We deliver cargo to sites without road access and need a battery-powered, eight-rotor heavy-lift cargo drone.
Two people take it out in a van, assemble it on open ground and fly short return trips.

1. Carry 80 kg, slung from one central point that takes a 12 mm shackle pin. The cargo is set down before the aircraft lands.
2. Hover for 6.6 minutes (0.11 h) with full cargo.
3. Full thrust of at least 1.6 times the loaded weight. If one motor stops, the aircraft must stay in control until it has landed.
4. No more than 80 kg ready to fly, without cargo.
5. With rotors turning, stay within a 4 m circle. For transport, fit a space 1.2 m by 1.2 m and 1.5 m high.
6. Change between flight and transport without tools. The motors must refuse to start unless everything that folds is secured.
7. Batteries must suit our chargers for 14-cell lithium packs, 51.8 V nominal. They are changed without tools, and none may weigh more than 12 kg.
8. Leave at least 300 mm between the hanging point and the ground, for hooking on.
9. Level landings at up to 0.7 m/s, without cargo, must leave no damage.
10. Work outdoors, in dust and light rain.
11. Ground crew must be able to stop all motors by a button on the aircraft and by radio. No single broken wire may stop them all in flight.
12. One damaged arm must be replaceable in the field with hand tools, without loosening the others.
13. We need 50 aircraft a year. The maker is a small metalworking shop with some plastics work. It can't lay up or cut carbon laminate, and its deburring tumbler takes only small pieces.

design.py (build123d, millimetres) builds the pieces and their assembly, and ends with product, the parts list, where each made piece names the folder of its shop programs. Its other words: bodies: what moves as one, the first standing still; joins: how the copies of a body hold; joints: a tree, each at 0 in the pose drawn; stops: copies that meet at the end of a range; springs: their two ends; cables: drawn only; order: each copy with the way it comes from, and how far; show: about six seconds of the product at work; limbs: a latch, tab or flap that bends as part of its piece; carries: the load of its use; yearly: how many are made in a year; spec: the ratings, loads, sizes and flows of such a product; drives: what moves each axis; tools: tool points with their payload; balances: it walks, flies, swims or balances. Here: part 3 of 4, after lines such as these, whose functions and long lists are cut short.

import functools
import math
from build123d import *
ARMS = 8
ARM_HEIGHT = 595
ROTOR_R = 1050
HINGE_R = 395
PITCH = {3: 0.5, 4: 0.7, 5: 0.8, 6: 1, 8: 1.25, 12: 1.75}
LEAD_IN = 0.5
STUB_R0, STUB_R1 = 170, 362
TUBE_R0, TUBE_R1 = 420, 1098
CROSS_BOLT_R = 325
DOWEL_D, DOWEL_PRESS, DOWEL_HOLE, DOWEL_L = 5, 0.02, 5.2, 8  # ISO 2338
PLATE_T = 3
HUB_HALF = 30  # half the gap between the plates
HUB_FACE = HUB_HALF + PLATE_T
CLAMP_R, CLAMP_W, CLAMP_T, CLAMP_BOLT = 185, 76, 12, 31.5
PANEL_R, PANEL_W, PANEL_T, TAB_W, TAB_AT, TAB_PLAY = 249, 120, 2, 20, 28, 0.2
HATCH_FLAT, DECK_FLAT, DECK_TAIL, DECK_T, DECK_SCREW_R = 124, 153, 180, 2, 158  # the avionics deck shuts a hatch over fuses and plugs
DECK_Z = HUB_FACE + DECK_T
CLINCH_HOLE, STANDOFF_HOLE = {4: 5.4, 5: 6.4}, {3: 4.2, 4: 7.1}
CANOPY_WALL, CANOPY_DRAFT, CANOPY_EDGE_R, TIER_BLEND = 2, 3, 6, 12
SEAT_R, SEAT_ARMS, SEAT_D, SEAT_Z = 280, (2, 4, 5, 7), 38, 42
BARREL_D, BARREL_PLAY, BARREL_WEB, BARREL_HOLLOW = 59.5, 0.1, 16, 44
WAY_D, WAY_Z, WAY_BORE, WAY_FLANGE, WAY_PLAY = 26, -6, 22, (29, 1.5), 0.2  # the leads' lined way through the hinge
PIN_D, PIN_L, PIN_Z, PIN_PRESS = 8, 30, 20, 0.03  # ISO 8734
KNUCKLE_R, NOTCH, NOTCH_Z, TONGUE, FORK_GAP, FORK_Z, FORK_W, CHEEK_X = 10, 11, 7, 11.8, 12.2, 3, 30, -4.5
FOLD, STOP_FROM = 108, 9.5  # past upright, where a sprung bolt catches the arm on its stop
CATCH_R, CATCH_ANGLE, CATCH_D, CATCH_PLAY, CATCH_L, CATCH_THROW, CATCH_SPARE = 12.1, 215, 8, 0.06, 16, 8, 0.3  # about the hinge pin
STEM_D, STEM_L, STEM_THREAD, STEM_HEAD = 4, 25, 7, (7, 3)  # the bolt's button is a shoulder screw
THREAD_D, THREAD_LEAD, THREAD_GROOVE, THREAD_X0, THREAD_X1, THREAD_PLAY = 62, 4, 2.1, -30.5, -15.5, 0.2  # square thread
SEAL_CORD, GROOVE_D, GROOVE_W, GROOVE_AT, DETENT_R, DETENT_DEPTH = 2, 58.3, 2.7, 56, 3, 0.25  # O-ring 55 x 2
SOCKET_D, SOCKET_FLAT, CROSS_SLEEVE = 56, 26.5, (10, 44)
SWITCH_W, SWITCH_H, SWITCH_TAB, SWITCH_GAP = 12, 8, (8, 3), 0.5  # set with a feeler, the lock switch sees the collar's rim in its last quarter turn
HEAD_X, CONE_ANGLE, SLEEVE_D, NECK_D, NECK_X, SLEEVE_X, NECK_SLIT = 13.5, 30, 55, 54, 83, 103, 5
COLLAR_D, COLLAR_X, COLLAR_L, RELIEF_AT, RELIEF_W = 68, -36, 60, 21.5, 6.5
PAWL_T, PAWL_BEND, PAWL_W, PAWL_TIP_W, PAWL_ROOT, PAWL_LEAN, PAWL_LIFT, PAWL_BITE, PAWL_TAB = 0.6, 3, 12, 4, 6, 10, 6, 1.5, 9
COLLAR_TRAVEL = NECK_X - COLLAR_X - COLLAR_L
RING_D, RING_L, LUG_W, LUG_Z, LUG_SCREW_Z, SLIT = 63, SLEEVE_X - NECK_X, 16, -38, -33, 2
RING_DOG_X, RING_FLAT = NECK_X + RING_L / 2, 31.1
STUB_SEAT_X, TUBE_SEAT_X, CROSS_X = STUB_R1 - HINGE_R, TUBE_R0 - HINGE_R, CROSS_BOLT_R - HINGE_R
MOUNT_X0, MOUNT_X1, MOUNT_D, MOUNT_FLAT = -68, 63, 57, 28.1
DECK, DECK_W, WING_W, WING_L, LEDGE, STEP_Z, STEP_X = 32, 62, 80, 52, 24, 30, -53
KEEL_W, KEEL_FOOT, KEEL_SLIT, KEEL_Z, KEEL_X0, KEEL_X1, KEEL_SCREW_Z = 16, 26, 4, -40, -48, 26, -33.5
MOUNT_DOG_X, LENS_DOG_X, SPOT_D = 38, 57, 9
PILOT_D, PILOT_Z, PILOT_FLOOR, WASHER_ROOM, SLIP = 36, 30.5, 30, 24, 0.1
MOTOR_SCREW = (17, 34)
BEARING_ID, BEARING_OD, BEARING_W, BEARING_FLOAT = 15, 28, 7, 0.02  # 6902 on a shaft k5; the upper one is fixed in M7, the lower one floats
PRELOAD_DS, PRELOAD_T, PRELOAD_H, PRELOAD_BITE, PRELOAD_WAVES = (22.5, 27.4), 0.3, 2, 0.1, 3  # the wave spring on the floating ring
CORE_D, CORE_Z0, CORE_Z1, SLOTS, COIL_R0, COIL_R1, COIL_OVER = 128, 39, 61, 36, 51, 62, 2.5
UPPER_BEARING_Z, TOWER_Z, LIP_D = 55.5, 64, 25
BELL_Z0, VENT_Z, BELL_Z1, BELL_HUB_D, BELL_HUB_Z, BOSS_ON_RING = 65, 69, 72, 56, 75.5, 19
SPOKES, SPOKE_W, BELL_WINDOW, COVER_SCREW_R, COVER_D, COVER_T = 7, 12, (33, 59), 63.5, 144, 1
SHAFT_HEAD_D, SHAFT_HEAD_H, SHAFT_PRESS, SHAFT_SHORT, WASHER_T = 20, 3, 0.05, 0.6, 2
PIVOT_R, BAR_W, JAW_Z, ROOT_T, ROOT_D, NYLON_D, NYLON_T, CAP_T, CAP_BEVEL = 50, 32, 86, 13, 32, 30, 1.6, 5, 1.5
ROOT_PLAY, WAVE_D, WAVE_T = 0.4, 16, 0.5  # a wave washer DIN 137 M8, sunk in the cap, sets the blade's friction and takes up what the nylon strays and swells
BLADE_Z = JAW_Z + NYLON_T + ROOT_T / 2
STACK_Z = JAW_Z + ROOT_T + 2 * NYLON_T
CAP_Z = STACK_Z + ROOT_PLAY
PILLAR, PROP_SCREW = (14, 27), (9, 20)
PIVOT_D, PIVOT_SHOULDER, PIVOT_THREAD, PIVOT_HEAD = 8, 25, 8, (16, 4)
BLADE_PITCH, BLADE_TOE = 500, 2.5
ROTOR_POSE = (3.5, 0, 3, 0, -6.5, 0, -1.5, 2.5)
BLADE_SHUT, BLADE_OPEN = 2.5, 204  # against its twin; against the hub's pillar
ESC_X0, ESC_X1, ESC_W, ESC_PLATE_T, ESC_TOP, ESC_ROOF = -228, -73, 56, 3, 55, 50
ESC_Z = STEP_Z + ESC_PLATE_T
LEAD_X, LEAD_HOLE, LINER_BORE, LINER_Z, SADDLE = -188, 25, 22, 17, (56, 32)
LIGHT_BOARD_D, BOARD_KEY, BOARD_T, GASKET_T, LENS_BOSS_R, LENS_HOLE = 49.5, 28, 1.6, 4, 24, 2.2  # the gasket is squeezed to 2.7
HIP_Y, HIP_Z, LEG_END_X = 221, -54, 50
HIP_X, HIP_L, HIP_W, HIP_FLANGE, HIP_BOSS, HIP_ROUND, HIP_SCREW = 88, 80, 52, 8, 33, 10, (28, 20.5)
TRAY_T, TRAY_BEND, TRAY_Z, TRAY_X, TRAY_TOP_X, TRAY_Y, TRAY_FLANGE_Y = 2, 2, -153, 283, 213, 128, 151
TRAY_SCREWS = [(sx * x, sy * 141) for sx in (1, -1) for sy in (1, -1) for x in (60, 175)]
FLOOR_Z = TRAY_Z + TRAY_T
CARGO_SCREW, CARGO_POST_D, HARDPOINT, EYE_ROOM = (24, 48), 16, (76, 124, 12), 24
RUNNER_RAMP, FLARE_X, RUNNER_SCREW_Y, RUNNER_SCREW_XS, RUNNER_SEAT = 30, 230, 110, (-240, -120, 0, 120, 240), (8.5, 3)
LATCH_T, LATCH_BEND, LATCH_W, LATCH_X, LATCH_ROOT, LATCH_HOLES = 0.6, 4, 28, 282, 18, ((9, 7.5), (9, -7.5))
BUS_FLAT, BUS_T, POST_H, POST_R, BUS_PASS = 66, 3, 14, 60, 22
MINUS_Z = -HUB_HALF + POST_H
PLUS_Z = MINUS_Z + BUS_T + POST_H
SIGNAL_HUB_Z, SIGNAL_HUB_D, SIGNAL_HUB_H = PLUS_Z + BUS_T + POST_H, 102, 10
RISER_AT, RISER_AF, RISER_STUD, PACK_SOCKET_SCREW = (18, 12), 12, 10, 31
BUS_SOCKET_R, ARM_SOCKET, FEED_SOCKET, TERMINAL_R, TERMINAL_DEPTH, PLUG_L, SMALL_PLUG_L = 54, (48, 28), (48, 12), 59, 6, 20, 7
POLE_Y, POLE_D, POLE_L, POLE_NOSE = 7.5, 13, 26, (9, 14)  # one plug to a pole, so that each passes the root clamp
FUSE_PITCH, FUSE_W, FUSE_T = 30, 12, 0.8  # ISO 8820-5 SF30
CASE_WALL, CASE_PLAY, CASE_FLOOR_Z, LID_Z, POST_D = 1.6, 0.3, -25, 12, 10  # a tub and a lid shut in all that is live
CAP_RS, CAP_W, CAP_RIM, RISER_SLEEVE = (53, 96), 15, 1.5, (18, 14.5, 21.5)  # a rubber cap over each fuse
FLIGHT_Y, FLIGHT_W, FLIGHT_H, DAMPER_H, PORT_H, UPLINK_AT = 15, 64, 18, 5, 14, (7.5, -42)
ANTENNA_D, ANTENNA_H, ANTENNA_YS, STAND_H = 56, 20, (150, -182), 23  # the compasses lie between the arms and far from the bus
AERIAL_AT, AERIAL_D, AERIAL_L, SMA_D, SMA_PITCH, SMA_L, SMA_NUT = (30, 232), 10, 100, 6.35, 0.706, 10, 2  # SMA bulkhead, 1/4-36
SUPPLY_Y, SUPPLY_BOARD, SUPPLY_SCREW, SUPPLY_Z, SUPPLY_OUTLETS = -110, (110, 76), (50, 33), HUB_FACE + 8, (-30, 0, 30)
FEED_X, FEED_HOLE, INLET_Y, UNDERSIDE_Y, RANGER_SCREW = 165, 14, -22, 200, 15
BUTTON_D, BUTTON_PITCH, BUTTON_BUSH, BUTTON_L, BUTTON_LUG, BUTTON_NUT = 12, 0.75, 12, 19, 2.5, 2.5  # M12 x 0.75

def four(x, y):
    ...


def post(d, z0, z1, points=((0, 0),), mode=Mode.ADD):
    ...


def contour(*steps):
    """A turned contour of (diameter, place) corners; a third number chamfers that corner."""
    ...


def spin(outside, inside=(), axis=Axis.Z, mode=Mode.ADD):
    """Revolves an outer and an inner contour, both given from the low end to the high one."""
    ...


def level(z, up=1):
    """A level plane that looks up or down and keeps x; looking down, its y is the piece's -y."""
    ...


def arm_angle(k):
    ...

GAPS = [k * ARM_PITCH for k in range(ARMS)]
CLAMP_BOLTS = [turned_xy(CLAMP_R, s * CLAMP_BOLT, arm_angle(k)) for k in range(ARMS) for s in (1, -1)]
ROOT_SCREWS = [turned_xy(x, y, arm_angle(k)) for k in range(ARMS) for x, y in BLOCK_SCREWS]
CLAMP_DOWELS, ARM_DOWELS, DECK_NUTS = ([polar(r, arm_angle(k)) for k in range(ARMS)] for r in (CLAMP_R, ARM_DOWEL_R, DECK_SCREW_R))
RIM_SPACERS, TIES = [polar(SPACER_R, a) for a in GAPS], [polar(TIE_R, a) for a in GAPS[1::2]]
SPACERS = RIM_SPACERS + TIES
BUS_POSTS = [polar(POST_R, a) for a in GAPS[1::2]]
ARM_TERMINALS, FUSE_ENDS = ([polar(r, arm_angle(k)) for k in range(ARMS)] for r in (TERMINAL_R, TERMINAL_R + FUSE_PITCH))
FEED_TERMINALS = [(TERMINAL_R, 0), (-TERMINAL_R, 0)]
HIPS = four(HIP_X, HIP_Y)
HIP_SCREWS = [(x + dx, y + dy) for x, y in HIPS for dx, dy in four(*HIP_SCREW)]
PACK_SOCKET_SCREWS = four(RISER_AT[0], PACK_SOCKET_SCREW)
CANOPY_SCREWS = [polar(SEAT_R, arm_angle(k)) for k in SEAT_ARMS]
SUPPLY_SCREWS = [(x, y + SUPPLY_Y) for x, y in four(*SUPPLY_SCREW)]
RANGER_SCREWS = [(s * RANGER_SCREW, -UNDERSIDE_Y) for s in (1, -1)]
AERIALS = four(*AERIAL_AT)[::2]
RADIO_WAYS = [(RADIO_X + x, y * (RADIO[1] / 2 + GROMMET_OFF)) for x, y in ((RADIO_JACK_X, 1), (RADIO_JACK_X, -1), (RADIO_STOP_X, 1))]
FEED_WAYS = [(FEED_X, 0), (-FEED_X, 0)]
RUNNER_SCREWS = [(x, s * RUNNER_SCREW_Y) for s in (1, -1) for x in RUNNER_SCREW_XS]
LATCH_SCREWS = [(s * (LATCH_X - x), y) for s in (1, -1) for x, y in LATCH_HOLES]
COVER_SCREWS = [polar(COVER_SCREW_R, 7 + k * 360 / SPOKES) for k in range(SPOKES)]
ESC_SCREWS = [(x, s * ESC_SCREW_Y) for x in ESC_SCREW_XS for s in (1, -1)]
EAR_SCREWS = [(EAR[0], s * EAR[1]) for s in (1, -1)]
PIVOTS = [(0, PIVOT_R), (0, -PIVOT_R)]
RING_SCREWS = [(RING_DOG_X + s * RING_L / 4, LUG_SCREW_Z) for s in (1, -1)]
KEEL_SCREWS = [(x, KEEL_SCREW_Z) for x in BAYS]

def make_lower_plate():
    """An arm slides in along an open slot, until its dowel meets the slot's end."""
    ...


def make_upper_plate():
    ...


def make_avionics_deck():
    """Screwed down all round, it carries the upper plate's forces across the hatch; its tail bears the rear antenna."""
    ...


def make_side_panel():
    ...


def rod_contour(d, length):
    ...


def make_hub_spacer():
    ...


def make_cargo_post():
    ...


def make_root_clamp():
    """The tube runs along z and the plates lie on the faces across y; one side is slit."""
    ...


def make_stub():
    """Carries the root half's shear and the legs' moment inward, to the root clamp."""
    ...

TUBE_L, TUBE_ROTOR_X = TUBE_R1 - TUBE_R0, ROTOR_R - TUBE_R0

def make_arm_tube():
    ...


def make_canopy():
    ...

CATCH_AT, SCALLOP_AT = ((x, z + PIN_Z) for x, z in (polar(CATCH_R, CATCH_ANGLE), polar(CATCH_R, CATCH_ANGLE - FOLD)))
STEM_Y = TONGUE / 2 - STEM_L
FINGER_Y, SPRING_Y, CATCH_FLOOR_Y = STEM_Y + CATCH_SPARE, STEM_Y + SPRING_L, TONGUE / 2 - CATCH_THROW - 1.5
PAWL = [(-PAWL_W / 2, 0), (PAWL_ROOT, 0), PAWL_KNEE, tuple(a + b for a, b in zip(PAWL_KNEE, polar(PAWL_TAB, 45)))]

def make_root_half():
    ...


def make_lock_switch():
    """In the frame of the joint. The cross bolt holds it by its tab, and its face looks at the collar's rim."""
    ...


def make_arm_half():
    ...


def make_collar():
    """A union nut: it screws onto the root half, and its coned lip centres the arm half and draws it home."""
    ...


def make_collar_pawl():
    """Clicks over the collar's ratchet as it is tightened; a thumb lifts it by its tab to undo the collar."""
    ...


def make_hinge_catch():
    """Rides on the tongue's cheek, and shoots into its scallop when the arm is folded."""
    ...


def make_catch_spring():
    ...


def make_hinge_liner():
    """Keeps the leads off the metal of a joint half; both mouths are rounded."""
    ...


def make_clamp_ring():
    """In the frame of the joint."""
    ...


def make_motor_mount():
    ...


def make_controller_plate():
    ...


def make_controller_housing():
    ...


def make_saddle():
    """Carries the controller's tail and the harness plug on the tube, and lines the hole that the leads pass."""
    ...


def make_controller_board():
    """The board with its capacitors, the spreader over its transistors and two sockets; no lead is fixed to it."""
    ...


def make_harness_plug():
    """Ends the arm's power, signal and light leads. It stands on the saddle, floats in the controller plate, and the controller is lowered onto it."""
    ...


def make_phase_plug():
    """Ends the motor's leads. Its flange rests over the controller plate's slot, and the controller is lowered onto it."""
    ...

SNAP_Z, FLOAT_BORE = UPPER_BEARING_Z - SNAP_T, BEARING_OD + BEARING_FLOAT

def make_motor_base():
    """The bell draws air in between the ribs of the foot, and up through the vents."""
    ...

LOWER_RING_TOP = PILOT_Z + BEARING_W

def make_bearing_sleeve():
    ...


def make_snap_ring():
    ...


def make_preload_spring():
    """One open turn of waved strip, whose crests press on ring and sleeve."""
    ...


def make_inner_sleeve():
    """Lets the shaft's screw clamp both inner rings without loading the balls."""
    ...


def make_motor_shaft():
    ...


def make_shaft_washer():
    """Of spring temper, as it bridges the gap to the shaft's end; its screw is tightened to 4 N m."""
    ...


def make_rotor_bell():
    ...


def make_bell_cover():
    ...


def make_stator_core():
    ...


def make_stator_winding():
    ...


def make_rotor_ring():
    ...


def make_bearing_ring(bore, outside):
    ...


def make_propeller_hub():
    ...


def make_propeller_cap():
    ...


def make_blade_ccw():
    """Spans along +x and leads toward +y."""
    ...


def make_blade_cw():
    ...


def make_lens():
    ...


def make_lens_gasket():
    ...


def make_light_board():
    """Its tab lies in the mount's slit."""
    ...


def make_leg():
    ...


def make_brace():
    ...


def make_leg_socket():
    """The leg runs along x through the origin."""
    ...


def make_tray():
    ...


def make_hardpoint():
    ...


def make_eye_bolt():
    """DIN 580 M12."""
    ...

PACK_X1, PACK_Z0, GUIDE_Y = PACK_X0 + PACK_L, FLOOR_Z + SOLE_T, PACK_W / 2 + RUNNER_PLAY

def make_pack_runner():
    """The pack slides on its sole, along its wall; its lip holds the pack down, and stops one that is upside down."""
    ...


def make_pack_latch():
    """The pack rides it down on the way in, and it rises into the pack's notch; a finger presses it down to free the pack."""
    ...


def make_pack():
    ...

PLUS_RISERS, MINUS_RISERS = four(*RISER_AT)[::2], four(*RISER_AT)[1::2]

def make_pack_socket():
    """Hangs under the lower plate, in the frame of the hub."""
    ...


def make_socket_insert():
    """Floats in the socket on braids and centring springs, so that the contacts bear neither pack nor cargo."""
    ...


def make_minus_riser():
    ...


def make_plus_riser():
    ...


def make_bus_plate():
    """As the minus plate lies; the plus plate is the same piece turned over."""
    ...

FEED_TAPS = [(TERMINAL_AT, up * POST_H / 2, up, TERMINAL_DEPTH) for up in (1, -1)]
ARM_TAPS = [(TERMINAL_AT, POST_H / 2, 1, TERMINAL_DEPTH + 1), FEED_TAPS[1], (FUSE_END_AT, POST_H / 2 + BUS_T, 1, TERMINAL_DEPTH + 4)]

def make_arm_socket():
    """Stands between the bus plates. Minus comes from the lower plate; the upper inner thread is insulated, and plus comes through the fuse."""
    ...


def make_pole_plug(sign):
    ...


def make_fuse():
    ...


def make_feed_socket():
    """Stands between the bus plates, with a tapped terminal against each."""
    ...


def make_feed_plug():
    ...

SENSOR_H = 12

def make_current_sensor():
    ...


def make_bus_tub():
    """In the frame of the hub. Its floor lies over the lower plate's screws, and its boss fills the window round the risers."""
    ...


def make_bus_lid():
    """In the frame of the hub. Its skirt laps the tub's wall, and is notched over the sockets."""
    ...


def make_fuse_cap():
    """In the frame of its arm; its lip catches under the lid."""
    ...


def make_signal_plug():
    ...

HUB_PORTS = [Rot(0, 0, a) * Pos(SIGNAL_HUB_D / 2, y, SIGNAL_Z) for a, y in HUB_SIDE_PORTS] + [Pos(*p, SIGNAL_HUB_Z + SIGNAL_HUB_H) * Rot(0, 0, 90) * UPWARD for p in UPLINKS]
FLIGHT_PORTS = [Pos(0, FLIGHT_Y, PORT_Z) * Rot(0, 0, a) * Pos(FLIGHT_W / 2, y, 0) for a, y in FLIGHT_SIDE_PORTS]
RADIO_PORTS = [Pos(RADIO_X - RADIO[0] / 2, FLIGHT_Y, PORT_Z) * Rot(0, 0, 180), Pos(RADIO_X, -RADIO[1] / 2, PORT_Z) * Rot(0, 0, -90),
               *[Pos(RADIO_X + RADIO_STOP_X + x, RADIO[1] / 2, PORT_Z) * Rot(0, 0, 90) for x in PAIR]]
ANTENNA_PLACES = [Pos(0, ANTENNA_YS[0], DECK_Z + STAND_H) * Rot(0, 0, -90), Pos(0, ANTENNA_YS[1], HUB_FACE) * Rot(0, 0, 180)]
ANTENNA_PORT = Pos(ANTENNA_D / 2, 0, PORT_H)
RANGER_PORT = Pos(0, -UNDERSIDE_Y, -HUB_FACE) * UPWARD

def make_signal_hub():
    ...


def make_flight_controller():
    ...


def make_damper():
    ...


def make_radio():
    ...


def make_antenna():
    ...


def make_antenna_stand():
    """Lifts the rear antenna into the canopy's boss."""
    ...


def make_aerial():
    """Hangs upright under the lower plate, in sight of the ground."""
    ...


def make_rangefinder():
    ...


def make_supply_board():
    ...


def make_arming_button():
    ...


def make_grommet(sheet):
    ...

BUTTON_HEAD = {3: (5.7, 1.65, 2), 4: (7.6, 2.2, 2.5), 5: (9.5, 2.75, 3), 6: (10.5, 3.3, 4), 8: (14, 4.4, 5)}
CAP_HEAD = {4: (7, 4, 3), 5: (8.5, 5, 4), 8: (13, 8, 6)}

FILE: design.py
def make_screw(size, length, heads=BUTTON_HEAD):
    """ISO 7380, or ISO 4762 with CAP_HEAD."""
    d, h, key = heads[size]
    crown = [(d, 0.15 * h), (0.9 * d, 0.4 * h), (0.42 * d + 0.2, h)] if heads is BUTTON_HEAD else [(d, 0.9 * h), (0.9 * d, h)]
    with BuildPart() as screw:
        spin([(0.77 * size, -length), (size, 0.12 * size - length), (size, 0), (d, 0), *crown])
        with BuildSketch(level(h)):
            RegularPolygon(key / 2, 6, major_radius=False)
        extrude(amount=-0.55 * h, mode=Mode.SUBTRACT)
    return screw.part


def make_shoulder_screw(d, shoulder, size, length, head):
    (head_d, head_h), end = head, -shoulder - length
    with BuildPart() as screw:
        spin(contour((size - 2 * LEAD_IN, end), (size, end + LEAD_IN), (size, -shoulder), (d, -shoulder), (d, 0), (head_d, 0), (head_d, head_h, head_h / 4), (head_d - head_h, head_h)))
        with BuildSketch(level(head_h)):
            RegularPolygon((size - 1) / 2, 6, major_radius=False)
        extrude(amount=1 - head_h, mode=Mode.SUBTRACT)
    return screw.part


def make_nut(size, flats, height, crown=0):
    """ISO 4032, or ISO 7040 with the crown that holds its insert."""
    with BuildPart() as nut:
        with BuildSketch():
            RegularPolygon(flats / 2, 6, major_radius=False)
        extrude(amount=height)
        if crown:
            post(flats - 0.6, height, height + crown)
        Hole(size / 2)
    return nut.part


def make_bush(bore, *steps):
    """Washers, clinch nuts and standoffs: (diameter, from, to) about one bore."""
    with BuildPart() as bush:
        for d, z0, z1 in steps:
            post(d, z0, z1)
        Hole(bore / 2)
    return bush.part


def make_hinge_pin():
    with BuildPart() as pin:
        spin([(PIN_D - 1.6, 0), (PIN_D, 0.8), (PIN_D, PIN_L - 0.8), (PIN_D - 1.6, PIN_L)])
    return pin.part


def make_dowel():
    with BuildPart() as dowel:
        spin(rod_contour(DOWEL_D, DOWEL_L))
    return dowel.part


def make_o_ring():
    with BuildPart() as ring:
        Torus((SLEEVE_D + SEAL_CORD) / 2, SEAL_CORD / 2)
    return ring.part


# ---- Frames and places
HUB = Pos(0, 0, ARM_HEIGHT)
OVER, ALONG_X = Rot(180, 0, 0), Rot(0, 90, 0)
TO_PLUS_Y, TO_MINUS_Y = Rot(-90, 0, 0), Rot(90, 0, 0)
ARM = [HUB * Rot(0, 0, arm_angle(k)) for k in range(ARMS)]
JOINT = [arm * Pos(HINGE_R, 0, 0) for arm in ARM]
UNIT = [arm * Pos(ROTOR_R, 0, 0) * Rot(180 * (k % 2), 0, 0) for k, arm in enumerate(ARM)]
ROTOR = [unit * Rot(0, 0, pose * (-1) ** k) for k, (unit, pose) in enumerate(zip(UNIT, ROTOR_POSE))]
SIDES = [HUB, HUB * Rot(0, 0, 180)]
BUS_MID = PLUS_Z - POST_H / 2
ARM_MOUTH_R, FEED_MOUTH_R = BUS_SOCKET_R + ARM_SOCKET[0], BUS_SOCKET_R + FEED_SOCKET[0]
PAWL_PLACE, LATCH_PLACE = Pos(CROSS_X, SOCKET_FLAT, 0) * TO_PLUS_Y, Pos(LATCH_X, 0, FLOOR_Z) * Rot(0, 0, 180)


def on(frames, *places):
    return [frame * place for frame in frames for place in places]


def at(points, z, turn=Rot()):
    return [Pos(x, y, z) * turn for x, y in points]


def across(points, y):
    """Screws and nuts at (x, z) whose heads face away from y = 0."""
    return [Pos(x, y, z) * (TO_PLUS_Y if y > 0 else TO_MINUS_Y) for x, z in points]


def blades(rotors, turn):
    return on(rotors, *[Pos(x, y, BLADE_Z) * Rot(0, 0, 180 + math.copysign(BLADE_TOE, y)) * turn for x, y in PIVOTS])


HIP_FRAMES = [HUB * Pos(x, y, HIP_Z) * Rot(0, 0, 0 if y > 0 else 180) for x, y in HIPS]
CROSS_BOLT = [(CROSS_BOLT_R, 0)]
BEARINGS = on(UNIT, Pos(0, 0, PILOT_Z), Pos(0, 0, UPPER_BEARING_Z))
TUBE_END = TUBE_R1 - ROTOR_R
SIGNAL_PLUGS = on([HUB], *HUB_PORTS, *FLIGHT_PORTS, *RADIO_PORTS, *on(ANTENNA_PLACES, ANTENNA_PORT), RANGER_PORT)

PLACES = {
    "Lower plate": [HUB * Pos(0, 0, -HUB_FACE)],
    "Upper plate": [HUB * Pos(0, 0, HUB_HALF)],
    "Avionics deck": [HUB * Pos(0, 0, HUB_FACE)],
    "Deck nut": on([HUB], *at(DECK_NUTS, HUB_HALF, OVER)),
    "Deck screw": on([HUB], *at(DECK_NUTS + TIES, DECK_Z)),
    "Side panel": [HUB * Rot(0, 0, a) * Pos(PANEL_R - PANEL_T / 2, 0, -TAB_PLAY / 2) * Location(Plane.YZ) for a in GAPS],
    "Hub spacer": on([HUB], *at(SPACERS, -HUB_HALF)),
    "Spacer screw": on([HUB], *at(SPACERS, -HUB_FACE, OVER), *at(RIM_SPACERS, HUB_FACE)),
    "Root clamp": on(ARM, Pos(CLAMP_R, 0, 0) * Location(Plane.YZ)),
    "Arm dowel": on([HUB], *at(ARM_DOWELS, -HUB_FACE - LEAD_IN)),
    "Clamp dowel": on([HUB], *at(CLAMP_DOWELS, -HUB_FACE - LEAD_IN)),
    "Root screw": on([HUB], *at(ROOT_SCREWS, -HUB_FACE, OVER), *at(ROOT_SCREWS, HUB_FACE)),
    "Clamp bolt": on([HUB], *at(CLAMP_BOLTS, HUB_FACE)),
    "Clamp screw": on([HUB], *at(CLAMP_BOLTS, -HUB_FACE, OVER)),
    "Canopy": [HUB],
    "Canopy standoff": on([HUB], *at(CANOPY_SCREWS, HUB_HALF)),
    "Canopy screw": on([HUB], *at(CANOPY_SCREWS, SEAT_Z + CANOPY_WALL)),
    "Stub": on(ARM, Pos(STUB_R0, 0, 0)),
    "Root half": JOINT,
    "Hinge liner": on(JOINT, Pos(-BARREL_WEB, 0, WAY_Z) * ALONG_X, Pos(BARREL_WEB, 0, WAY_Z) * Rot(0, -90, 0)),
    "Cross sleeve": on(JOINT, Pos(CROSS_X, -CROSS_SLEEVE[1] / 2, 0) * TO_PLUS_Y),
    "Collar pawl": on(JOINT, PAWL_PLACE),
    "Cross bolt": on(ARM, *across(CROSS_BOLT, SOCKET_FLAT + PAWL_T)),
    "Lock switch": JOINT,
    "Cross nut": on(ARM, *across(CROSS_BOLT, -SOCKET_FLAT - SWITCH_TAB[1])),
    "Collar seal": on(JOINT, Pos(COLLAR_X + GROOVE_AT, 0, 0) * ALONG_X),
    "Hinge pin": on(JOINT, Pos(0, -PIN_L / 2, PIN_Z) * TO_PLUS_Y),
    "Hinge catch": on(JOINT, *across([CATCH_AT], TONGUE / 2)),
    "Catch spring": on(JOINT, *across([CATCH_AT], SPRING_Y)),
    "Catch button": on(JOINT, *across([CATCH_AT], STEM_Y)),
    "Arm half": JOINT,
    "Collar": on(JOINT, Pos(COLLAR_X, 0, 0) * ALONG_X),
    "Clamp ring": JOINT,
    "Ring screw": on(JOINT, *across(RING_SCREWS, LUG_W / 2)),
    "Ring locating screw": on(JOINT, *across([(RING_DOG_X, 0)], RING_FLAT)),
    "Arm tube": on(UNIT, Pos(-TUBE_ROTOR_X, 0, 0)),
    "Motor mount": UNIT,
    "Keel screw": on(UNIT, *across(KEEL_SCREWS, KEEL_W / 2)),
    "Mount locating screw": on(UNIT, *across([(MOUNT_DOG_X, 0)], MOUNT_FLAT)),
    "Controller plate": on(UNIT, Pos(0, 0, STEP_Z)),
    "Controller housing": UNIT,
    "Controller board": UNIT,
    "Phase plug": UNIT,
    "Harness plug": UNIT,
    "Housing screw": on(UNIT, *at(ESC_SCREWS, ESC_ROOF)),
    "Ear screw": on(UNIT, *at(EAR_SCREWS, ESC_Z)),
    "Saddle": on(UNIT, Pos(LEAD_X, 0, 0)),
    "Light board": on(UNIT, Pos(TUBE_END, 0, 0) * ALONG_X),
    "Lens gasket": on(UNIT, Pos(TUBE_END + BOARD_T, 0, 0) * ALONG_X),
    "Lens": on(UNIT, Pos(MOUNT_X1, 0, 0) * ALONG_X),
    "Lens screw": on(UNIT, *across([(LENS_DOG_X, 0)], MOUNT_FLAT), *across([(LENS_DOG_X, 0)], -MOUNT_FLAT)),
    "Motor base": UNIT,
    "Motor screw": on(UNIT, *at(four(*MOTOR_SCREW), LEDGE, OVER)),
    "Bearing outer ring": BEARINGS,
    "Bearing inner ring": BEARINGS,
    "Snap ring": on(UNIT, Pos(0, 0, SNAP_Z)),
    "Bearing sleeve": on(UNIT, Pos(0, 0, LOWER_RING_TOP + PRELOAD_H)),
    "Preload spring": on(UNIT, Pos(0, 0, LOWER_RING_TOP)),
    "Inner sleeve": on(ROTOR, Pos(0, 0, LOWER_RING_TOP)),
    "Stator core": UNIT,
    "Stator winding": UNIT,
    "Rotor ring": ROTOR,
    "Rotor bell": ROTOR,
    "Motor shaft": ROTOR,
    "Shaft washer": on(ROTOR, Pos(0, 0, PILOT_Z - WASHER_T)),
    "Shaft screw": on(ROTOR, Pos(0, 0, PILOT_Z - WASHER_T) * OVER),
    "Bell cover": on(ROTOR, Pos(0, 0, BELL_Z1)),
    "Cover screw": on(ROTOR, *at(COVER_SCREWS, BELL_Z1 + COVER_T)),
    "Propeller hub": ROTOR,
    "Propeller cap": on(ROTOR, Pos(0, 0, CAP_Z)),
    "Propeller screw": on(ROTOR, *at(four(*PROP_SCREW), CAP_Z + CAP_T)),
    "Blade screw": on(ROTOR, *at(PIVOTS, CAP_Z + CAP_T)),
    "Blade washer": on(ROTOR, *at(PIVOTS, JAW_Z), *at(PIVOTS, STACK_Z - NYLON_T)),
    "Blade spring": on(ROTOR, *at(PIVOTS, STACK_Z)),
    "Blade CCW": blades(ROTOR[::2], Rot()),
    "Blade CW": blades(ROTOR[1::2], OVER),
    "Leg": SIDES,
    "Brace": SIDES,
    "Leg socket": HIP_FRAMES,
    "Socket washer": on([HUB], *at(HIP_SCREWS, -HUB_HALF)),
    "Socket screw": on([HUB], *at(HIP_SCREWS, 1 - HUB_HALF)),
    "Leg bolt": on(HIP_FRAMES, *across([(0, 0)], HIP_BOSS / 2)),
    "Leg nut": on(HIP_FRAMES, *across([(0, 0)], -HIP_BOSS / 2)),
    "Tray": [HUB],
    "Tray nut": on([HUB], *at(TRAY_SCREWS, -HUB_HALF)),
    "Tray screw": on([HUB], *at(TRAY_SCREWS, -HUB_FACE - TRAY_T, OVER)),
    "Cargo post": on([HUB], *at(four(*CARGO_SCREW), FLOOR_Z)),
    "Cargo post screw": on([HUB], *at(four(*CARGO_SCREW), -HUB_HALF)),
    "Hardpoint": [HUB * Pos(0, 0, TRAY_Z - HARDPOINT[2])],
    "Hardpoint screw": on([HUB], *at(four(*CARGO_SCREW), TRAY_Z - HARDPOINT[2], OVER)),
    "Cargo eye": [HUB * Pos(0, 0, TRAY_Z - HARDPOINT[2]) * OVER],
    "Eye nut": [HUB * Pos(0, 0, TRAY_Z)],
    "Floor nut": on([HUB], *at(RUNNER_SCREWS + LATCH_SCREWS, TRAY_Z, OVER)),
    "Pack runner": on(SIDES, Pos(0, 0, FLOOR_Z)),
    "Pack latch": on(SIDES, LATCH_PLACE),
    "Floor screw": on([HUB], *at(RUNNER_SCREWS, PACK_Z0 - RUNNER_SEAT[1]), *at(LATCH_SCREWS, FLOOR_Z + LATCH_T)),
    "Battery pack": SIDES,
    "Pack socket": SIDES,
    "Socket insert": SIDES,
    "Pack socket screw": on([HUB], *at(PACK_SOCKET_SCREWS, -HUB_HALF)),
    "Minus riser": on([HUB], *at(MINUS_RISERS, -HUB_FACE)),
    "Plus riser": on([HUB], *at(PLUS_RISERS, -HUB_FACE)),
    "Riser screw": on([HUB], *at(MINUS_RISERS, MINUS_Z + BUS_T), *at(PLUS_RISERS, PLUS_Z + BUS_T)),
    "Current sensor": on([HUB], *at(PLUS_RISERS, -HUB_FACE)),
    "Bus plate": [HUB * Pos(0, 0, MINUS_Z), HUB * Pos(0, 0, PLUS_Z + BUS_T) * OVER],
    "Riser sleeve": on([HUB], *at(PLUS_RISERS, SENSOR_H - HUB_FACE)),
    "Bus tub": [HUB],
    "Bus lid": [HUB],
    "Fuse cap": ARM,
    "Bus post": on([HUB], *at(BUS_POSTS, MINUS_Z + BUS_T)),
    "Bus screw": on([HUB], *at(BUS_POSTS, -HUB_FACE, OVER)),  # heads down, so that the plate can give under the cargo and still clear the packs
    "Bus nut": on([HUB], *at(BUS_POSTS, SIGNAL_HUB_Z + 3)),
    "Terminal screw": on([HUB], *at(ARM_TERMINALS + FEED_TERMINALS, MINUS_Z, OVER), *at(FEED_TERMINALS, PLUS_Z + BUS_T)),
    "Arm socket": on(ARM, Pos(BUS_SOCKET_R, 0, BUS_MID)),
    "Arm fuse": on(ARM, Pos(TERMINAL_R, 0, PLUS_Z + BUS_T)),
    "Fuse screw": on([HUB], *at(ARM_TERMINALS + FUSE_ENDS, PLUS_Z + BUS_T + FUSE_T)),
    "Plus plug": on(ARM, Pos(ARM_MOUTH_R, POLE_Y, BUS_MID)),
    "Minus plug": on(ARM, Pos(ARM_MOUTH_R, -POLE_Y, BUS_MID)),
    "Feed socket": on(SIDES, Pos(BUS_SOCKET_R, 0, BUS_MID)),
    "Feed plug": on(SIDES, Pos(FEED_MOUTH_R, 0, BUS_MID)),
    "Signal hub": [HUB],
    "Signal plug": SIGNAL_PLUGS,
    "Flight controller": [HUB],
    "Damper": on([HUB * Pos(0, FLIGHT_Y, 0)], *at(four(22, 22), DECK_Z)),
    "Radio": [HUB],
    "Aerial": on([HUB], *at(AERIALS, -HUB_FACE, OVER)),
    "Aerial nut": on([HUB], *at(AERIALS, -HUB_HALF)),
    "Antenna stand": [HUB * Pos(0, ANTENNA_YS[0], DECK_Z)],
    "Satellite antenna": on([HUB], *ANTENNA_PLACES),
    "Rangefinder": [HUB],
    "Rangefinder screw": on([HUB], *at(RANGER_SCREWS, -HUB_HALF)),
    "Arming button": [HUB * Pos(0, UNDERSIDE_Y, -HUB_FACE) * OVER],
    "Button nut": [HUB * Pos(0, UNDERSIDE_Y, -HUB_HALF)],
    "Supply board": [HUB * Pos(0, SUPPLY_Y, SUPPLY_Z)],
    "Board standoff": on([HUB], *at(SUPPLY_SCREWS, HUB_FACE)),
    "Board screw": on([HUB], *at(SUPPLY_SCREWS, SUPPLY_Z + BOARD_T)),
    "Grommet": on([HUB], *at(FEED_WAYS, HUB_HALF)),
    "Deck grommet": on([HUB], *at(RADIO_WAYS, HUB_FACE)),
}


def copies(name, piece):
    return [place * piece for place in PLACES[name]]


if __name__ == "__main__":
    locknut, clinch_nut = make_nut(5, 8, 4.7, 1.5), make_bush(5, (CLINCH_HOLE[5], -0.9, 0), (8.7, 0, 2))
    assembly = Compound(children=[
        *copies("Lower plate", make_lower_plate()),  # Lower plate
        *copies("Upper plate", make_upper_plate()),  # Upper plate
        *copies("Avionics deck", make_avionics_deck()),  # Avionics deck
        *copies("Deck nut", clinch_nut),  # Deck nut
        *copies("Deck screw", make_screw(5, 12)),  # Deck screw
        *copies("Side panel", make_side_panel()),  # Side panel
        *copies("Hub spacer", make_hub_spacer()),  # Hub spacer
        *copies("Spacer screw", make_screw(5, 12)),  # Spacer screw
        *copies("Root clamp", make_root_clamp()),  # Root clamp
        *copies("Arm dowel", make_dowel()),  # Arm dowel
        *copies("Clamp dowel", make_dowel()),  # Clamp dowel
        *copies("Root screw", make_screw(6, 12)),  # Root screw
        *copies("Clamp bolt", make_screw(5, 45)),  # Clamp bolt
        *copies("Clamp screw", make_screw(5, 12)),  # Clamp screw
        *copies("Canopy", make_canopy()),  # Canopy
        *copies("Canopy standoff", make_bush(4, (STANDOFF_HOLE[4], 0, SEAT_Z - HUB_HALF))),  # Canopy standoff
        *copies("Canopy screw", make_screw(4, 10)),  # Canopy screw
        *copies("Stub", make_stub()),  # Stub
        *copies("Root half", make_root_half()),  # Root half
        *copies("Hinge liner", make_hinge_liner()),  # Hinge liner
        *copies("Cross sleeve", make_bush(5.3, (CROSS_SLEEVE[0], 0, CROSS_SLEEVE[1]))),  # Cross sleeve
        *copies("Collar pawl", make_collar_pawl()),  # Collar pawl
        *copies("Cross bolt", make_screw(5, 65, CAP_HEAD)),  # Cross bolt
        *copies("Lock switch", make_lock_switch()),  # Lock switch
        *copies("Cross nut", locknut),  # Cross nut
        *copies("Collar seal", make_o_ring()),  # Collar seal
        *copies("Hinge pin", make_hinge_pin()),  # Hinge pin
        *copies("Hinge catch", make_hinge_catch()),  # Hinge catch
        *copies("Catch spring", make_catch_spring()),  # Catch spring
        *copies("Catch button", make_shoulder_screw(STEM_D, STEM_L, 3, STEM_THREAD, STEM_HEAD)),  # Catch button
        *copies("Arm half", make_arm_half()),  # Arm half
        *copies("Collar", make_collar()),  # Collar
        *copies("Clamp ring", make_clamp_ring()),  # Clamp ring
        *copies("Ring screw", make_screw(4, 16, CAP_HEAD)),  # Ring screw
        *copies("Ring locating screw", make_screw(4, 10)),  # Ring locating screw
        *copies("Arm tube", make_arm_tube()),  # Arm tube
        *copies("Motor mount", make_motor_mount()),  # Motor mount
        *copies("Keel screw", make_screw(4, 16, CAP_HEAD)),  # Keel screw
        *copies("Mount locating screw", make_screw(3, 6)),  # Mount locating screw
        *copies("Controller plate", make_controller_plate()),  # Controller plate
        *copies("Controller housing", make_controller_housing()),  # Controller housing
        *copies("Controller board", make_controller_board()),  # Controller board
        *copies("Phase plug", make_phase_plug()),  # Phase plug
        *copies("Harness plug", make_harness_plug()),  # Harness plug
        *copies("Housing screw", make_screw(3, 20)),  # Housing screw
        *copies("Ear screw", make_screw(4, 8)),  # Ear screw
        *copies("Saddle", make_saddle()),  # Saddle
        *copies("Light board", make_light_board()),  # Light board
        *copies("Lens gasket", make_lens_gasket()),  # Lens gasket
        *copies("Lens", make_lens()),  # Lens
        *copies("Lens screw", make_screw(3, 5)),  # Lens screw
        *copies("Motor base", make_motor_base()),  # Motor base
        *copies("Motor screw", make_screw(4, 16, CAP_HEAD)),  # Motor screw
        *copies("Bearing outer ring", make_bearing_ring(19.7, BEARING_OD)),  # Bearing outer ring
        *copies("Bearing inner ring", make_bearing_ring(BEARING_ID, 19.2)),  # Bearing inner ring
        *copies("Bearing sleeve", make_bearing_sleeve()),  # Bearing sleeve
        *copies("Snap ring", make_snap_ring()),  # Snap ring
        *copies("Preload spring", make_preload_spring()),  # Preload spring
        *copies("Inner sleeve", make_inner_sleeve()),  # Inner sleeve
        *copies("Stator core", make_stator_core()),  # Stator core
        *copies("Stator winding", make_stator_winding()),  # Stator winding
        *copies("Rotor ring", make_rotor_ring()),  # Rotor ring
        *copies("Rotor bell", make_rotor_bell()),  # Rotor bell
        *copies("Motor shaft", make_motor_shaft()),  # Motor shaft
        *copies("Shaft washer", make_shaft_washer()),  # Shaft washer
        *copies("Shaft screw", make_screw(5, 12)),  # Shaft screw
        *copies("Bell cover", make_bell_cover()),  # Bell cover
        *copies("Cover screw", make_screw(3, 6)),  # Cover screw
        *copies("Propeller hub", make_propeller_hub()),  # Propeller hub
        *copies("Propeller cap", make_propeller_cap()),  # Propeller cap
        *copies("Propeller screw", make_screw(5, 40)),  # Propeller screw
        *copies("Blade screw", make_shoulder_screw(PIVOT_D, PIVOT_SHOULDER, 6, PIVOT_THREAD, PIVOT_HEAD)),  # Blade screw
        *copies("Blade washer", make_bush(8.4, (NYLON_D, 0, NYLON_T))),  # Blade washer
        *copies("Blade spring", make_bush(8.4, (WAVE_D, 0, WAVE_T))),  # Blade spring
        *copies("Blade CCW", make_blade_ccw()),  # Blade CCW
        *copies("Blade CW", make_blade_cw()),  # Blade CW
        *copies("Leg", make_leg()),  # Leg
        *copies("Brace", make_brace()),  # Brace
        *copies("Leg socket", make_leg_socket()),  # Leg socket
        *copies("Socket washer", make_bush(5.3, (10, 0, 1))),  # Socket washer
        *copies("Socket screw", make_screw(5, 12)),  # Socket screw
        *copies("Leg bolt", make_screw(5, 40)),  # Leg bolt
        *copies("Leg nut", locknut),  # Leg nut
        *copies("Tray", make_tray()),  # Tray
        *copies("Tray nut", clinch_nut),  # Tray nut
        *copies("Tray screw", make_screw(5, 8)),  # Tray screw
        *copies("Cargo post", make_cargo_post()),  # Cargo post
        *copies("Cargo post screw", make_screw(8, 20)),  # Cargo post screw
        *copies("Hardpoint", make_hardpoint()),  # Hardpoint
        *copies("Hardpoint screw", make_screw(8, 30, CAP_HEAD)),  # Hardpoint screw
        *copies("Cargo eye", make_eye_bolt()),  # Cargo eye
        *copies("Eye nut", make_nut(12, 18, 6)),  # Eye nut
        *copies("Floor nut", make_bush(4, (CLINCH_HOLE[4], -0.9, 0), (7.9, 0, 2))),  # Floor nut
        *copies("Pack runner", make_pack_runner()),  # Pack runner
        *copies("Pack latch", make_pack_latch()),  # Pack latch
        *copies("Floor screw", make_screw(4, 8)),  # Floor screw
        *copies("Battery pack", make_pack()),  # Battery pack
        *copies("Pack socket", make_pack_socket()),  # Pack socket
        *copies("Socket insert", make_socket_insert()),  # Socket insert
        *copies("Pack socket screw", make_screw(5, 12)),  # Pack socket screw
        *copies("Minus riser", make_minus_riser()),  # Minus riser
        *copies("Plus riser", make_plus_riser()),  # Plus riser
        *copies("Riser screw", make_screw(6, 12)),  # Riser screw
        *copies("Current sensor", make_current_sensor()),  # Current sensor
        *copies("Bus plate", make_bus_plate()),  # Bus plate
        *copies("Riser sleeve", make_bush(RISER_SLEEVE[1], (RISER_SLEEVE[0], 0, RISER_SLEEVE[2]))),  # Riser sleeve
        *copies("Bus tub", make_bus_tub()),  # Bus tub
        *copies("Bus lid", make_bus_lid()),  # Bus lid
        *copies("Fuse cap", make_fuse_cap()),  # Fuse cap
        *copies("Bus post", make_bush(5.3, (POST_D, 0, POST_H))),  # Bus post
        *copies("Bus screw", make_screw(5, 60)),  # Bus screw
        *copies("Bus nut", make_nut(5, 8, 4.7)),  # Bus nut
        *copies("Terminal screw", make_screw(5, 8)),  # Terminal screw
        *copies("Arm socket", make_arm_socket()),  # Arm socket
        *copies("Arm fuse", make_fuse()),  # Arm fuse
        *copies("Fuse screw", make_screw(5, 10)),  # Fuse screw
        *copies("Plus plug", make_pole_plug(1)),  # Plus plug
        *copies("Minus plug", make_pole_plug(-1)),  # Minus plug
        *copies("Feed socket", make_feed_socket()),  # Feed socket
        *copies("Feed plug", make_feed_plug()),  # Feed plug
        *copies("Signal hub", make_signal_hub()),  # Signal hub
        *copies("Signal plug", make_signal_plug()),  # Signal plug
        *copies("Flight controller", make_flight_controller()),  # Flight controller
        *copies("Damper", make_damper()),  # Damper
        *copies("Radio", make_radio()),  # Radio
        *copies("Aerial", make_aerial()),  # Aerial
        *copies("Aerial nut", make_nut(SMA_D, 8, SMA_NUT)),  # Aerial nut
        *copies("Antenna stand", make_antenna_stand()),  # Antenna stand
        *copies("Satellite antenna", make_antenna()),  # Satellite antenna
        *copies("Rangefinder", make_rangefinder()),  # Rangefinder
        *copies("Rangefinder screw", make_screw(3, 8)),  # Rangefinder screw
        *copies("Arming button", make_arming_button()),  # Arming button
        *copies("Button nut", make_nut(BUTTON_D, 14, BUTTON_NUT)),  # Button nut
        *copies("Supply board", make_supply_board()),  # Supply board
        *copies("Board standoff", make_bush(3, (STANDOFF_HOLE[3], 0, SUPPLY_Z - HUB_FACE))),  # Board standoff
        *copies("Board screw", make_screw(3, 6)),  # Board screw
        *copies("Grommet", make_grommet(PLATE_T)),  # Grommet
        *copies("Deck grommet", make_grommet(DECK_T)),  # Deck grommet
    ])


# ---- The product
UP, DOWN = (0, 0, 1), (0, 0, -1)

def named(piece, k=None):
    """A piece's copies: all, or those of arm k."""
    if piece == "Blade":
        return [f"Blade {'CW' if k % 2 else 'CCW'}-{k // 2 * 2 + i}" for i in (1, 2)]
    names = [f"{piece}-{i + 1}" for i in range(len(PLACES[piece]))]
    share = len(names) // ARMS
    return names if k is None else names[k * share:(k + 1) * share]


def one(piece, k):
    return named(piece, k)[0]


def point(frame, x=0, y=0, z=0):
    return [round(v, 3) for v in (frame * Pos(x, y, z)).position]


def way(frame, x=0, y=0, z=0):
    return [round(v, 6) for v in ((frame * Pos(x, y, z)).position - frame.position).normalized()]


def made(name, material, finish="black anodised", **more):
    return name, {"folder": name.lower().replace(" ", "_"), "material": material, "finish": finish, **more}


def bought(name, what, finish=None, grams=None, **more):
    return name, {"bought": what, **({"finish": finish} if finish else {}), **({"grams": grams} if grams else {}), **more}


def thread(male, d, start, end, pitch=None):
    return {"male": male, "d": d, "pitch": pitch or PITCH[d], "from": start, "to": end}


def sunk(d, points, z, depth):
    return [thread(False, d, [x, y, z], [x, y, z - depth]) for x, y in points]


def terminals(taps):
    return [thread(False, 5, [x, 0, z], [x, 0, z - up * depth]) for x, z, up, depth in taps]


AL7075, AL6061, AL5052, LEAF_STEEL = "aluminium 7075-T6", "aluminium 6061-T6", "aluminium 5052-H32", "stainless spring steel 301"
BLACK, CARBON, DARK_STEEL, STAINLESS = "black plastic", "#2b2b2e plastic", "blackened steel", "stainless steel"
STATOR = "wound stator 128 x 22, 36 slots, 64 rpm/V, 40 milliohm, 51.8 V, 200 A peak, of a frameless brushless motor"
PACK_SOCKET = "anti-spark blind-mate battery socket with floating insert, 2 poles, 300 A, 700 A peak"
PIECES = dict([
    made("Lower plate", AL7075), made("Upper plate", AL7075), made("Side panel", AL7075),
    made("Hub spacer", AL6061, "#c01820 anodised"), made("Root clamp", AL7075),
    made("Canopy", "ASA", "#e00814 plastic"),
    made("Root half", AL7075), made("Arm half", AL7075), made("Collar", AL7075), made("Clamp ring", AL7075), made("Motor mount", AL6061),
    made("Collar pawl", LEAF_STEEL, DARK_STEEL, flexible=True), made("Hinge catch", "stainless steel 303", STAINLESS), made("Catch spring", "stainless steel 304", STAINLESS),
    made("Hinge liner", "PA12", BLACK), made("Antenna stand", "PA12", BLACK),
    made("Controller plate", AL5052), made("Controller housing", AL6061), made("Saddle", "PA12", BLACK),
    made("Light board", "FR4", "white"), made("Lens gasket", "foam", "white rubber"), made("Lens", "PC", "clear"),
    made("Motor base", AL6061), made("Bearing sleeve", AL6061, "aluminium"), made("Inner sleeve", AL6061, "aluminium"), made("Rotor bell", AL7075), made("Bell cover", AL5052),
    made("Motor shaft", "stainless steel 303", STAINLESS), made("Shaft washer", LEAF_STEEL, STAINLESS),
    made("Propeller hub", AL7075), made("Propeller cap", AL7075),
    # Leg and brace are bent from solution-treated tube (T4) and welded, then aged to T6 as one, 8 h at 175 C. The welds keep 0.4 of that, where the moment is 0.4 of the hip's.
    # They bear a level touchdown of 0.8 m/s without a set; the flight controller lands by its rangefinder at 0.4 m/s.
    made("Leg", AL6061, "black paint"), made("Brace", AL6061, "black paint"), made("Leg socket", AL7075),
    made("Tray", AL5052), made("Cargo post", AL6061), made("Hardpoint", AL7075), made("Pack runner", "acetal (POM)", BLACK), made("Pack latch", LEAF_STEEL, DARK_STEEL, flexible=True),
    made("Minus riser", "copper", "tin"), made("Plus riser", "copper", "tin"), made("Bus plate", "copper", "tin"),
    made("Supply board", "FR4", "green"), made("Avionics deck", AL7075), made("Bus tub", "PA12", BLACK), made("Bus lid", "PA12", BLACK),
    # Steel screws are class 10.9 or A2-70; each one without a lock nut goes in with medium threadlocker. Clinch parts are of hardened stainless steel.
    # Lens and canopy screws go in dry, with a nylon locking patch.
    *[bought(name, what, DARK_STEEL) for name, what in (
        ("Ring screw", "ISO4762 M4x16"), ("Keel screw", "ISO4762 M4x16"), ("Motor screw", "ISO4762 M4x16"), ("Ring locating screw", "ISO7380 M4x10"),
        ("Mount locating screw", "ISO7380 M3x6"), ("Lens screw", "ISO7380 M3x5"), ("Housing screw", "ISO7380 M3x20"), ("Ear screw", "ISO7380 M4x8"),
        ("Propeller screw", "ISO7380 M5x40"), ("Canopy screw", "ISO7380 M4x10"), ("Leg bolt", "ISO7380 M5x40"), ("Floor screw", "ISO7380 M4x8"))],
    *[bought(name, what, STAINLESS) for name, what in (
        ("Spacer screw", "ISO7380 M5x12"), ("Clamp bolt", "ISO7380 M5x45"), ("Clamp screw", "ISO7380 M5x12"), ("Cross bolt", "ISO4762 M5x65"), ("Cross nut", "ISO7040 M5"),
        ("Shaft screw", "ISO7380 M5x12"), ("Cover screw", "ISO7380 M3x6"), ("Socket screw", "ISO7380 M5x12"), ("Socket washer", "ISO7089 M5"), ("Leg nut", "ISO7040 M5"),
        ("Arm dowel", "ISO2338 5x8"), ("Clamp dowel", "ISO2338 5x8"), ("Blade spring", "DIN137 M8"), ("Floor nut", "CLINCH M4"), ("Fuse screw", "ISO7380 M5x10"),
        ("Tray nut", "CLINCH M5"), ("Tray screw", "ISO7380 M5x8"), ("Cargo post screw", "ISO7380 M8x20"), ("Hardpoint screw", "ISO4762 M8x30"),
        ("Pack socket screw", "ISO7380 M5x12"), ("Riser screw", "ISO7380 M6x12"), ("Terminal screw", "ISO7380 M5x8"), ("Bus nut", "ISO4032 M5"), ("Eye nut", "ISO4035 M12"),
        ("Root screw", "ISO7380 M6x12"), ("Deck nut", "CLINCH M5"), ("Deck screw", "ISO7380 M5x12"),
        ("Rangefinder screw", "ISO7380 M3x8"), ("Board screw", "ISO7380 M3x6"), ("Canopy standoff", "STANDOFF M4x12"), ("Board standoff", "STANDOFF M3x8"))],
    # The tube maker cuts the tubes to length and drills them.
    bought("Stub", "roll-wrapped carbon fibre tube 50 x 46 x 192, 120 GPa", CARBON, 90),
    bought("Arm tube", "roll-wrapped carbon fibre tube 50 x 42 x 678, 120 GPa", CARBON, 607),
    bought("Cross sleeve", "nylon spacer 10 x 5.3 x 44", "white plastic", 3, material="PA6"),
    bought("Lock switch", "flat inductive proximity sensor with lead, 2 mm on all metals, normally open, 5 V, IP67", BLACK, 8),
    bought("Catch button", "shoulder screw 4 x 25, M3, with locking patch", STAINLESS, 4, material="stainless steel 304",
           threads=[thread(True, 3, [0, 0, -STEM_L], [0, 0, -STEM_L - STEM_THREAD])]),
    bought("Hinge pin", "hardened dowel pin ISO 8734 C1 8 x 30", STAINLESS, 12, material="stainless steel 420"),
    bought("Collar seal", "ORING 55x2", "black rubber", material="rubber NBR"),
    bought("Blade washer", "nylon penny washer 8.4 x 30 x 1.6", BLACK, 1, material="PA6"),
    bought("Bearing outer ring", "BEARING 6902"), bought("Bearing inner ring", "BEARING 6902"),
    bought("Snap ring", "snap ring SB 28, a circlip without lugs for a bore of 28", STAINLESS, material=LEAF_STEEL, flexible=True),
    bought("Preload spring", "single-turn wave washer for a bearing of 28, strip 0.3, 3.5 free, 60 N at 2", STAINLESS, material=LEAF_STEEL, flexible=True),
    bought("Stator core", STATOR, "steel", 587), bought("Stator winding", STATOR, "copper", 295),
    bought("Rotor ring", "rotor ring 140 with 42 magnets, of a frameless brushless motor", "#26262a paint", 406),
    bought("Controller board", "potted field-oriented motor controller board, 14S 51.8 V, 130 A, 200 A peak, isolated CAN, pulse and enable inputs, 12 V light outlet", "green plastic", 135),
    bought("Phase plug", "keyed sealed plug, 3 poles of 150 A, 200 A peak", BLACK, 15),
    bought("Harness plug", "keyed sealed plug with snap-in crimp contacts, 2 poles of 150 A and 8 of 2 A", BLACK, 15),
    bought("Blade CCW", "folding propeller blade 50 x 20 inch, anticlockwise, carbon-filled nylon", "#352e2f plastic", 200, material="PA6-GF30"),
    bought("Blade CW", "folding propeller blade 50 x 20 inch, clockwise, carbon-filled nylon", "#352e2f plastic", 200, material="PA6-GF30"),
    bought("Blade screw", "low-head shoulder screw 8 x 25, short M6 thread, with locking patch", STAINLESS, 16, material="stainless steel 304",
           threads=[thread(True, 6, [0, 0, -PIVOT_SHOULDER], [0, 0, -PIVOT_SHOULDER - PIVOT_THREAD])]),
    bought("Cargo eye", "lifting eye bolt DIN 580 M12, 340 kg", STAINLESS, 170, material="stainless steel 316", threads=[thread(True, 12, [0, 0, 0], [0, 0, -20.5])]),
    bought("Battery pack", "slide-in lithium battery 14S 51.8 V 28 Ah 25C in a hard case, with handle, two-pole plug, protection board, fuse and thermistor", "#202022 plastic", 9200),
    bought("Socket insert", PACK_SOCKET, "yellow plastic", 40),
    bought("Pack socket", PACK_SOCKET, BLACK, 110,
           threads=sunk(6, [(RISER_AT[0], s * RISER_AT[1]) for s in (1, -1)], -HUB_FACE, RISER_STUD + 2) + sunk(5, [(RISER_AT[0], s * PACK_SOCKET_SCREW) for s in (1, -1)], -HUB_FACE, 12)),
    bought("Current sensor", "Hall current sensor ring 700 A, 5 V, CAN", "blue plastic", 12),
    bought("Riser sleeve", "insulating nylon sleeve 18 x 14.5 x 21.5", "white plastic", 2, material="PA6"),
    bought("Fuse cap", "oblong blanking grommet for a hole of 43 x 15", "black rubber", 3, material="rubber EPDM"),
    bought("Bus post", "nylon spacer 10 x 5.3 x 14", "white plastic", 1, material="PA6"),
    bought("Bus screw", "insulating screw M5 x 60", "white plastic", 2, material="PA6-GF30", threads=[thread(True, 5, [0, 0, 0], [0, 0, -60])]),
    bought("Arm socket", "bus-bar socket with fuse holder, 2 keyed poles of 150 A", BLACK, 35, threads=terminals(ARM_TAPS)),
    bought("Arm fuse", "bolt-down fuse SF30, 125 A 70 V", "green plastic", 5),
    bought("Plus plug", "latching single-pole plug, round, 7 mm contact, 150 A", "red plastic", 9),
    bought("Minus plug", "latching single-pole plug, square, 7 mm contact, 150 A", BLACK, 9),
    bought("Feed socket", "keyed bus-bar socket, 2 poles, 15 A", "yellow plastic", 8, threads=terminals(FEED_TAPS)),
    bought("Feed plug", "keyed latching plug, 2 poles, with a fuse of 5 A 125 V", "yellow plastic", 4),
    bought("Signal hub", "sealed CAN star hub, a transceiver, terminator and current limit at each port, pulse lines passed through, 2 enable loops, 8 switch inputs, two 5 V inlets",
           BLACK, 90),
    bought("Signal plug", "keyed latching signal plug, 12 poles, 1 A each", "white plastic", 1),
    bought("Flight controller", "flight controller with two inertial sensors and barometer, CAN and 8 pulse outputs, two 5 V inlets, 6 W", "dark grey paint", 110),
    bought("Damper", "self-adhesive damping pad 14 x 5", "black rubber", 1, material="silicone"),
    bought("Radio", "control and video radio with fan and two latching stop relays, 12 V 10 W", BLACK, 110),
    bought("Aerial", "sleeve dipole aerial 2.4 GHz on an SMA bulkhead", BLACK, 12, threads=[thread(True, SMA_D, [0, 0, 0], [0, 0, -SMA_L], SMA_PITCH)]),
    bought("Aerial nut", "panel nut 1/4-36", "brass", material="brass C360", threads=[thread(False, SMA_D, [0, 0, 0], [0, 0, SMA_NUT], SMA_PITCH)]),
    bought("Satellite antenna", "GNSS antenna and receiver with compass, 5 V 1 W", BLACK, 45),
    bought("Rangefinder", "laser rangefinder sensor, 5 V 1 W, CAN", BLACK, 15, threads=sunk(3, RANGER_SCREWS, -HUB_FACE, 8)),
    bought("Arming button", "sealed latching push button switch, 12 mm bush, 2 break contacts, 36 V 2 A", STAINLESS, 8, threads=[thread(True, BUTTON_D, [0, 0, 0], [0, 0, -BUTTON_BUSH], BUTTON_PITCH)]),
    bought("Button nut", "panel nut M12 x 0.75", STAINLESS, 1, material="stainless steel 304", threads=[thread(False, BUTTON_D, [0, 0, 0], [0, 0, BUTTON_NUT], BUTTON_PITCH)]),
    bought("Grommet", "slit rubber grommet for a 14 mm hole in 3 mm sheet", "black rubber", 1, material="rubber EPDM"),
    bought("Deck grommet", "slit rubber grommet for a 14 mm hole in 2 mm sheet", "black rubber", 1, material="rubber EPDM"),
])

ON_ARM = ["Arm half", "Clamp ring", "Ring screw", "Ring locating screw", "Arm tube", "Motor mount", "Keel screw", "Mount locating screw", "Controller plate", "Controller housing",
          "Controller board", "Phase plug", "Harness plug", "Housing screw", "Ear screw", "Saddle", "Light board", "Lens gasket", "Lens", "Lens screw", "Motor base", "Motor screw",
          "Bearing outer ring", "Snap ring", "Bearing sleeve", "Preload spring", "Stator core", "Stator winding"]
ON_ROTOR = ["Rotor ring", "Rotor bell", "Motor shaft", "Shaft washer", "Shaft screw", "Bearing inner ring", "Inner sleeve", "Bell cover", "Cover screw", "Propeller hub", "Propeller cap",
            "Propeller screw", "Blade screw", "Blade washer", "Blade spring"]
COLLAR_OPEN = COLLAR_TRAVEL / THREAD_LEAD * 360
# Hover at 150 kg takes 1730 rpm and 13.3 N m, and with one motor out 18.8 N m until the landing. The full thrust of 340 N takes 2310 rpm, 23.6 N m and 42.4 V,
# of the 43.1 V that the packs then give. Hover runs at 20 to 29 Hz, up to the arms' first bending modes, so each propeller is balanced.
ROTOR_SPEED = 2400 * 6

BODIES, JOINTS, LIMBS, STOPS, SPRINGS, JOINS, DRIVES = {"frame": ["Lower plate-1"]}, [], [], [], [], [], []
for k in range(ARMS):
    arm, collar, rotor, fold, lock, pawl, catch = (f"{name} {k + 1}" for name in ("arm", "collar", "rotor", "fold", "lock", "pawl", "catch"))
    root_liner, arm_liner = named("Hinge liner", k)
    on_catch = lambda y: point(JOINT[k], CATCH_AT[0], y, CATCH_AT[1])
    BODIES |= {arm: [c for piece in ON_ARM for c in named(piece, k)] + [arm_liner], collar: named("Collar", k) + named("Collar seal", k),
               catch: named("Hinge catch", k) + named("Catch button", k), rotor: [c for piece in ON_ROTOR for c in named(piece, k)]}
    JOINTS += [
        # Spread, the collar holds the arm; folded, the catch does.
        {"name": fold, "type": "hinge", "on": "frame", "moves": arm, "at": point(JOINT[k], z=PIN_Z), "axis": way(JOINT[k], y=-1), "range": [0, FOLD],
         "after": {lock: COLLAR_OPEN}, "holds_by": [one("Hinge catch", k), one("Arm half", k)]},
        # After five turns the collar is off its thread, and the hand may push it the rest of the way without turning
        {"name": lock, "type": "screw", "on": arm, "moves": collar, "at": point(JOINT[k]), "axis": way(JOINT[k], x=1), "pitch": THREAD_LEAD,
         "range": [0, COLLAR_OPEN], "after": {pawl: PAWL_LIFT}, "holds_by": [one("Collar pawl", k), one("Collar", k)]},
        {"name": catch, "type": "slide", "on": "frame", "moves": catch, "at": on_catch(TONGUE / 2), "axis": way(JOINT[k], y=-1), "range": [-CATCH_SPARE, CATCH_THROW],
         "after": {lock: COLLAR_OPEN, fold: FOLD}},
        {"name": rotor, "type": "hinge", "on": arm, "moves": rotor, "at": point(UNIT[k], z=CORE_Z0), "axis": way(UNIT[k], z=1)}]
    LIMBS += [{"name": pawl, "of": one("Collar pawl", k), "box": [[PAWL_ROOT, -PAWL_W, -1], [PAWL[-1][0] + 1, PAWL_W, PAWL[-1][1] + 1]],
               "at": point(JOINT[k] * PAWL_PLACE, PAWL_ROOT), "axis": way(JOINT[k], z=1), "range": [0, PAWL_LIFT]}]
    SPRINGS += [{"copy": one("Catch spring", k), "from": ["frame", on_catch(SPRING_Y)], "to": [catch, on_catch(STEM_Y)]}]
    STOPS += [{"joint": lock, "at": end, "between": [one("Collar", k), one(piece, k)]} for end, piece in ((0, "Arm half"), (COLLAR_OPEN, "Clamp ring"))]
    STOPS += [{"joint": fold, "at": end, "between": [one("Arm half", k), one("Root half", k)]} for end in (0, FOLD)]
    STOPS += [{"joint": catch, "at": end, "between": [one(a, k), one(b, k)]} for end, a, b in ((-CATCH_SPARE, "Catch button", "Root half"), (CATCH_THROW, "Hinge catch", "Arm half"))]
    DRIVES += [{"joint": rotor, "by": [one("Stator core", k), one("Rotor ring", k)], "rated": 16, "peak": 30, "speed": ROTOR_SPEED}]
    for (x, y), side, blade, washer in zip(PIVOTS, "ab", named("Blade", k), named("Blade washer", k)):
        name = f"blade {k + 1}{side}"
        BODIES[name] = [blade]
        JOINTS += [{"name": name, "type": "hinge", "on": rotor, "moves": name, "at": point(ROTOR[k], x, y, BLADE_Z), "axis": way(ROTOR[k], z=-y),
                    "range": [-BLADE_SHUT, BLADE_OPEN], "holds_by": [washer, blade]}]
    # The controller board is potted into its housing, and the two are changed as one
    JOINS += [[one(a, k), one(b, k), how] for a, b, how in (
        ("Stub", "Root half", "glue"), ("Hinge pin", "Root half", "press"), ("Clamp ring", "Arm half", "clamp"), ("Arm half", "Arm tube", "glue"),
        ("Motor mount", "Arm tube", "clamp"), ("Controller board", "Controller housing", "glue"), ("Saddle", "Controller plate", "glue"), ("Saddle", "Arm tube", "glue"),
        ("Stator core", "Motor base", "glue"), ("Rotor ring", "Rotor bell", "glue"), ("Motor shaft", "Rotor bell", "press"),
        ("Plus plug", "Arm socket", "press"), ("Minus plug", "Arm socket", "press"), ("Phase plug", "Controller board", "press"), ("Harness plug", "Controller board", "press"),
        ("Root clamp", "Stub", "clamp"), ("Clamp dowel", "Root clamp", "press"), ("Arm dowel", "Root half", "press"), ("Snap ring", "Motor base", "snap"))]
    JOINS += [[root_liner, one("Root half", k), "glue"], [arm_liner, one("Arm half", k), "glue"]]
    JOINS += [[named("Bearing outer ring", k)[1], one("Motor base", k), "press"]]
    JOINS += [[ring, one("Motor shaft", k), "press"] for ring in named("Bearing inner ring", k)]

# Plugs are pushed home by hand, and a latch keeps them there
PLUGGED = ["Signal hub-1"] * len(HUB_PORTS) + ["Flight controller-1"] * len(FLIGHT_PORTS) + ["Radio-1"] * len(RADIO_PORTS) + named("Satellite antenna") + ["Rangefinder-1"]
JOINS += [[plug, unit, "press"] for plug, unit in zip(named("Signal plug"), PLUGGED)]
JOINS += [[nut, "Lower plate-1", "press"] for nut in named("Tray nut")] + [[nut, "Tray-1", "press"] for nut in named("Floor nut")]
JOINS += [[nut, "Upper plate-1", "press"] for nut in named("Canopy standoff") + named("Deck nut")] + [[nut, "Avionics deck-1", "press"] for nut in named("Board standoff")]
# Dampers, radio, antennas, stand and sensors are self-adhesive
JOINS += [[unit, "Avionics deck-1", "glue"] for unit in named("Damper") + ["Radio-1", "Antenna stand-1"]]
JOINS += [["Satellite antenna-1", "Antenna stand-1", "glue"], ["Satellite antenna-2", "Upper plate-1", "glue"]]
JOINS += [[damper, "Flight controller-1", "glue"] for damper in named("Damper")]
